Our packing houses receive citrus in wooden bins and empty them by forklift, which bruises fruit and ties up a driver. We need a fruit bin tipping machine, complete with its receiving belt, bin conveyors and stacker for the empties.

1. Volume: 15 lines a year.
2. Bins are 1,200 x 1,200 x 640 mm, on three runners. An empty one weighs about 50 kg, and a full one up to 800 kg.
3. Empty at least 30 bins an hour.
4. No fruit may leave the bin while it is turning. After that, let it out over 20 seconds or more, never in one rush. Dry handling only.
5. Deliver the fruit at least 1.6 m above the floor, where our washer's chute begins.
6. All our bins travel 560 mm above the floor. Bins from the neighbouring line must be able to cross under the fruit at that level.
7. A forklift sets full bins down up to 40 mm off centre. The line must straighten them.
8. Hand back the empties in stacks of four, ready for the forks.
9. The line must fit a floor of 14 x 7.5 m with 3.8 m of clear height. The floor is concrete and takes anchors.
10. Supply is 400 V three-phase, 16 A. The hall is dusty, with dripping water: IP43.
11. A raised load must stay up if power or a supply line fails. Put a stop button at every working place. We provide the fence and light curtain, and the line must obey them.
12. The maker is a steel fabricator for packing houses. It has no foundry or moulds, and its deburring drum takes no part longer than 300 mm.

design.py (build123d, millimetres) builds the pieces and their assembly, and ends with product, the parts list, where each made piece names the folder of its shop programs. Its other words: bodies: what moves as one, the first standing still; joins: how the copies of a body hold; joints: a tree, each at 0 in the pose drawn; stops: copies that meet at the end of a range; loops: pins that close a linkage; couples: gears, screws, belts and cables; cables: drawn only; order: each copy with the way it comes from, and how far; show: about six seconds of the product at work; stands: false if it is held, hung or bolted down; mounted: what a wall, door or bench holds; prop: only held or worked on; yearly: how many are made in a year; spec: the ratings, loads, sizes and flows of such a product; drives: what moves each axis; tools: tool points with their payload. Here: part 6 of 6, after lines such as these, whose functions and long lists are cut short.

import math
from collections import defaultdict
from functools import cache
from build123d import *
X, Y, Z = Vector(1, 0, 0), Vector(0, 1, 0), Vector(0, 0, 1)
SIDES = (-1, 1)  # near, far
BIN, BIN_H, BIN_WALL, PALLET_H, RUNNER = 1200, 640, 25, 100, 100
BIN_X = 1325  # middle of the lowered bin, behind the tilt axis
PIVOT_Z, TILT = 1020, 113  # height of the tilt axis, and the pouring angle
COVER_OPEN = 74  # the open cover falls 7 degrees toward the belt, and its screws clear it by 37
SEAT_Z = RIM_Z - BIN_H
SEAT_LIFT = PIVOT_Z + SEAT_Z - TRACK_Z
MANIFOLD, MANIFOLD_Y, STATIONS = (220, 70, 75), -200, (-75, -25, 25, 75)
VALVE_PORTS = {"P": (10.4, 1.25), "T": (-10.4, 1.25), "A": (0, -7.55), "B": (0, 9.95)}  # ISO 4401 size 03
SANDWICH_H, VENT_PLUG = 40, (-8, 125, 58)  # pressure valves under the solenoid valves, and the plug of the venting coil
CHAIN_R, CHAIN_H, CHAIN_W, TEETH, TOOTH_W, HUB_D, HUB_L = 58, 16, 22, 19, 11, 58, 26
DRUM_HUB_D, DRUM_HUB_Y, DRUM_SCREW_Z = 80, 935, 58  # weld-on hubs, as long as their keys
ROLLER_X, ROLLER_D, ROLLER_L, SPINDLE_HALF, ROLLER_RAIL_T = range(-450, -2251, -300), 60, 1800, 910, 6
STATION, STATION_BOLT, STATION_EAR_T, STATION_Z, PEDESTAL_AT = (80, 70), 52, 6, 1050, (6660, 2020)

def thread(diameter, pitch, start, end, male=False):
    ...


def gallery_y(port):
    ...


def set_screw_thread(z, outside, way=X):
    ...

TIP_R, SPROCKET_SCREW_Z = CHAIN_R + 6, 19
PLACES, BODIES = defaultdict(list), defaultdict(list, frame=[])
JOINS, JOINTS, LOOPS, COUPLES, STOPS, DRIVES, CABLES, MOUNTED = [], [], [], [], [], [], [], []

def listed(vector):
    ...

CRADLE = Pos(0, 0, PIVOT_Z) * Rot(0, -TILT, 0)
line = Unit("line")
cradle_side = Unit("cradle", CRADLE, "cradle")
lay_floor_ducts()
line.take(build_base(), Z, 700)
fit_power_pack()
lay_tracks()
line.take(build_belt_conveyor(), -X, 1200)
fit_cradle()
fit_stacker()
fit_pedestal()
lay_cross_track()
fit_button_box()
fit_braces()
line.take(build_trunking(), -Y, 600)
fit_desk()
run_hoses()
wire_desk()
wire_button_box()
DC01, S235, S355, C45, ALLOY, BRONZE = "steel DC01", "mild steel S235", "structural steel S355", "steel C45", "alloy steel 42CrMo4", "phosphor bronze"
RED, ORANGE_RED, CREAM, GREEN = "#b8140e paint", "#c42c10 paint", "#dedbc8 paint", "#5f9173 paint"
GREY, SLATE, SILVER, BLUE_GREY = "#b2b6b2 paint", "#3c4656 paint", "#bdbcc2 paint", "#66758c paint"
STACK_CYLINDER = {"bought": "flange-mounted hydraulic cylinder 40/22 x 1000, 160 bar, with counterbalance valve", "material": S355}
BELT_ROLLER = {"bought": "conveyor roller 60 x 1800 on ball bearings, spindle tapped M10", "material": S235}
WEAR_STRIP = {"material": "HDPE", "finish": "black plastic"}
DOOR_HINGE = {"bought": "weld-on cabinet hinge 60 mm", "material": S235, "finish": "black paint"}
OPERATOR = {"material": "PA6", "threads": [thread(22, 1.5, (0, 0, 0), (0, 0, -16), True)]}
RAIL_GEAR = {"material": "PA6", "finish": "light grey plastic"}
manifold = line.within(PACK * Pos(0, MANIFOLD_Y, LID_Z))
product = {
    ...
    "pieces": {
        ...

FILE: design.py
        "Sprocket": {"bought": "sprocket 12B-1, 19 teeth, bore 35 with keyway", "material": C45, "finish": "blackened steel", "threads": set_screw_thread(SPROCKET_SCREW_Z, HUB_D, Y)},
        "Short chain": {"bought": "roller chain 12B-1, 176 links", "finish": "blackened steel", "grams": 4000},
        "Long chain": {"bought": "roller chain 12B-1, 408 links", "finish": "blackened steel", "grams": 9000},
        "Short dog chain": {"bought": "roller chain 12B-1, 176 links, with one pusher dog", "finish": "blackened steel", "grams": 4000},
        "Long dog chain": {"bought": "roller chain 12B-1, 408 links, with one pusher dog", "finish": "blackened steel", "grams": 9000},
        "Short wear strip": {"bought": "UHMW-PE guide profile for 12B-1 chain, 39 x 16 x 1345, drilled", **WEAR_STRIP},
        "Long wear strip": {"bought": "UHMW-PE guide profile for 12B-1 chain, 39 x 16 x 3555, drilled", **WEAR_STRIP},
        "Roller shell": {**BELT_ROLLER, "finish": "zinc steel", "grams": 4600},
        "Roller spindle": {**BELT_ROLLER, "finish": "zinc steel", "grams": 2800, "threads": [thread(10, 1.5, (0, 0, side * SPINDLE_HALF), (0, 0, side * (SPINDLE_HALF - 20))) for side in SIDES]},
        "Drum hub": {"bought": "weld-on hub 80 x 70, bore 35 with keyway", "material": S355, "finish": "black paint", "threads": set_screw_thread(DRUM_SCREW_Z, DRUM_HUB_D, Y)},
        "Drum lagging": {"bought": "food-grade diamond rubber drum lagging 8 x 1856", "material": "rubber NBR", "finish": "black rubber"},
        "Belt": {"bought": "rough-top food-grade rubber belt 1900 x 5970, with two guide strips", "material": "rubber NBR", "finish": "#4a4d55 rubber"},
        "Stack barrel": {**STACK_CYLINDER, "finish": RED, "grams": 7500},
        "Stack rod": {**STACK_CYLINDER, "finish": "chrome", "grams": 4200},
        "Flow divider": {"bought": "gear flow divider 50:50, 2 x 4 l/min, with phasing relief valves", "finish": "aluminium", "grams": 2300},
        "Hinge knuckle": {**DOOR_HINGE},
        "Hinge leaf": {**DOOR_HINGE},
        "Cable entry": {"bought": "cable entry plate IP65 with gasket and 24 gripping membranes", "material": "PA6", "finish": "black plastic"},
        "Black button": {"bought": "push button 22 mm 24 V IP65, black", "finish": "black plastic", **OPERATOR},
        "Pilot button": {"bought": "illuminated push button 22 mm 24 V IP65", "finish": "#6f7670 plastic", **OPERATOR},
        "Selector": {"bought": "selector switch 22 mm 24 V IP65", "finish": "black plastic", **OPERATOR},
        "Key switch": {"bought": "key switch 22 mm 24 V IP65", "finish": "black plastic", **OPERATOR},
        "Stop button": {"bought": "emergency stop button 40 mm 24 V IP65, latching, two break contacts", "finish": "#b5201a plastic", **OPERATOR},
        "Stop station": {"bought": "enclosure for one 22 mm button, IP65, with cable gland", "material": "PC", "finish": "#e0a322 plastic", "grams": 150, "threads": [thread(22, 1.5, (0, 0, STATION[1]), (0, 0, STATION[1] - 8))]},
        "Ring nut": {"bought": "ring nut M22 x 1.5", "material": "PA6", "finish": "black plastic", "threads": [thread(22, 1.5, (0, 0, 0), (0, 0, 8))]},
        "Isolator": {"bought": "flush-mounted load-break switch 400 V 3 x 25 A IP65", "material": "PA6", "finish": "#e0a322 plastic", "grams": 220},
        "Isolator knob": {"bought": "lockable knob for an 8 mm square", "material": "PA6", "finish": "#c8401a plastic"},
        "Mounting rail": {"bought": "top-hat rail EN 60715 35 x 7.5 x 340", "material": DC01, "finish": "zinc steel"},
        "Main breaker": {"bought": "circuit breaker 400 V 4 x 16 A with 30 mA type B residual current trip", "grams": 450, **RAIL_GEAR},
        "Power supply": {"bought": "power supply 230 V to 24 V 10 A, fused", "grams": 900, **RAIL_GEAR},
        "Safety relay": {"bought": "two-channel safety relay 24 V with manual reset", "grams": 200, **RAIL_GEAR},
        "Controller": {"bought": "PLC 24 V, 56 inputs, 32 outputs of 2 A", "grams": 900, **RAIL_GEAR},
        "Inverter": {"bought": "frequency inverter 400 V 0.75 kW with safe torque off", "grams": 1100, **RAIL_GEAR},
        "Motor starter": {"bought": "motor starter 400 V 4 A with overload, brake rectifier and 24 V coil", "grams": 700, **RAIL_GEAR},
        "Pump starter": {"bought": "motor starter 400 V 6.3 A with overload and 24 V coil", "grams": 700, **RAIL_GEAR},
        "Roller starter": {"bought": "motor starter 400 V 1 A with overload, brake rectifier and 24 V coil", "grams": 700, **RAIL_GEAR},
        "Terminal strip": {"bought": "terminal strip, 28 double-deck ways of 2.5 mm2, with earth and 2 A fuse terminals", "grams": 250, **RAIL_GEAR},
        "Clinch nut": {"bought": "CLINCH M6"},
        "Flat elbow": {"bought": "trunking elbow 100 x 60, flat", "material": S235, "finish": SILVER},
        "Riser elbow": {"bought": "trunking elbow 100 x 60, riser", "material": S235, "finish": SILVER},
        "Duct grommet": {"bought": "push-in cable bush for a 36 mm hole", "material": "PA6", "finish": "black plastic"},
        "Trunking plug": {"bought": "closed-cell foam plug 97 x 57 x 30, with a 13 mm hole", "material": "foam", "finish": "black rubber"},
    },
    "bodies": dict(BODIES),
    "joins": JOINS,
    "joints": JOINTS,
    "loops": LOOPS,
    "couples": COUPLES,
    "stops": STOPS,
    # Each hydraulic axis has two cylinders in parallel: "by" names the far one, the ratings are for both, and "brake" is their holding valves
    "drives": DRIVES,
    # 400 V, three phases, neutral and earth, 16 A: mains cable in the trunking > Isolator on the desk > Main breaker > inverter, starters and power supply; 9 kW installed, 5 kW at most at once
    # 24 V, 10 A: Power supply > Controller, Safety relay, starter coils, valve coils (1.25 A each, three at once) and, through 2 A fuses, the sensors
    # Earth, 4 mm2: terminals > studs on desk, trunking, button box, its door, base and belt frame; each motor's earth core > the stud on its conveyor
    # Pump motor, 4.8 A: 5 x 2.5 in the floor duct > Isolator on the button box > Pump starter > 4 x 1.5
    # Belt motor, 1.9 A: Inverter > screened 4 x 1.5 along the near belt frame
    # Five chain motors, 2.7 A each, and their brakes: one Motor starter each > 6 x 1.5 in the floor ducts; the dogs of outfeed and transfer make one lap, and stop at their home switches
    # Two motor rollers of the seat, 0.4 A each, and their brakes: Roller starter > 6 x 0.75 in the floor duct and the cradle's loop > near roller > far roller
    # Four valves with two coils each, and the venting coil: Controller outputs > 25-core cable > terminals in the button box > 4 x 0.75
    # Three proximity switches of the stacker: 3 x 0.34 in the floor ducts > desk terminals > Controller inputs; no stack is sent while one waits at the end stops
    # Five stop buttons (desk, button box twice, belt head, stacker), in series on two channels: Safety relay, which drops every starter, the valve coils and the inverter's torque; the valves centre and the cylinders' holding valves shut
    # The same relay takes the site's fence and light curtains, which the swing of the cradle and the open chains need
    "cables": CABLES,
    "tools": [{"on": "Seat skid-1", "at": listed(line.within(CRADLE).point((BIN_X, 0, SEAT_Z + BIN_H / 2))), "payload_kg": 800}],
    "order": line.steps,
    "show": [
        {"move": {"tilt": 0, "cover": -COVER_OPEN, "belt": 240, "cross track": -360}, "seconds": 0.7},
        {"move": {"tilt": -TILT, "belt": 720, "stack lift": 700}, "seconds": 1.6},
        {"move": {"tilt": -TILT, "clamp": -SEAT_LIFT, "stack track": 360, "transfer": -360}, "seconds": 0.4},
        {"move": {"tilt": -TILT, "bin change": 1400, "near seat drive": 1800, "far seat drive": 1800, "outfeed": -1380}, "seconds": 0.6},
        {"move": {"tilt": -TILT, "bin change": 0, "near seat drive": 0, "far seat drive": 0, "infeed": -1380}, "seconds": 0.4},
        {"move": {"tilt": -TILT, "clamp": 0}, "seconds": 0.4},
        {"move": {"tilt": 0, "stack lift": 0, "belt": 1200}, "seconds": 1.6},
        {"move": {"tilt": 0, "cover": 0, "belt": 1440}, "seconds": 0.7},
    ],
    "stands": False,
    "mounted": MOUNTED,
    "spec": {
        "grams": 2500000,
        "volts": 400,
        "watts": 5000,
        "ip": 43,  # sealant closes the trunking's slot in the desk, and the gap between its plug and the cable
        "loads": [{"in": "Manifold-1", "bar": 160}, {"in": "Tank lid-1", "bar": 0.05}],  # the relief valve's setting; the tank breathes
        "flows": [{"of": "oil", "bar": 160, "in": listed(manifold.point((0, gallery_y("P"), -20))), "out": listed(manifold.point(Vector(STATIONS[0], 0, MANIFOLD[2] + SANDWICH_H + 3) + VALVE_PORTS["P"])), "bore": 6}],
    },
}
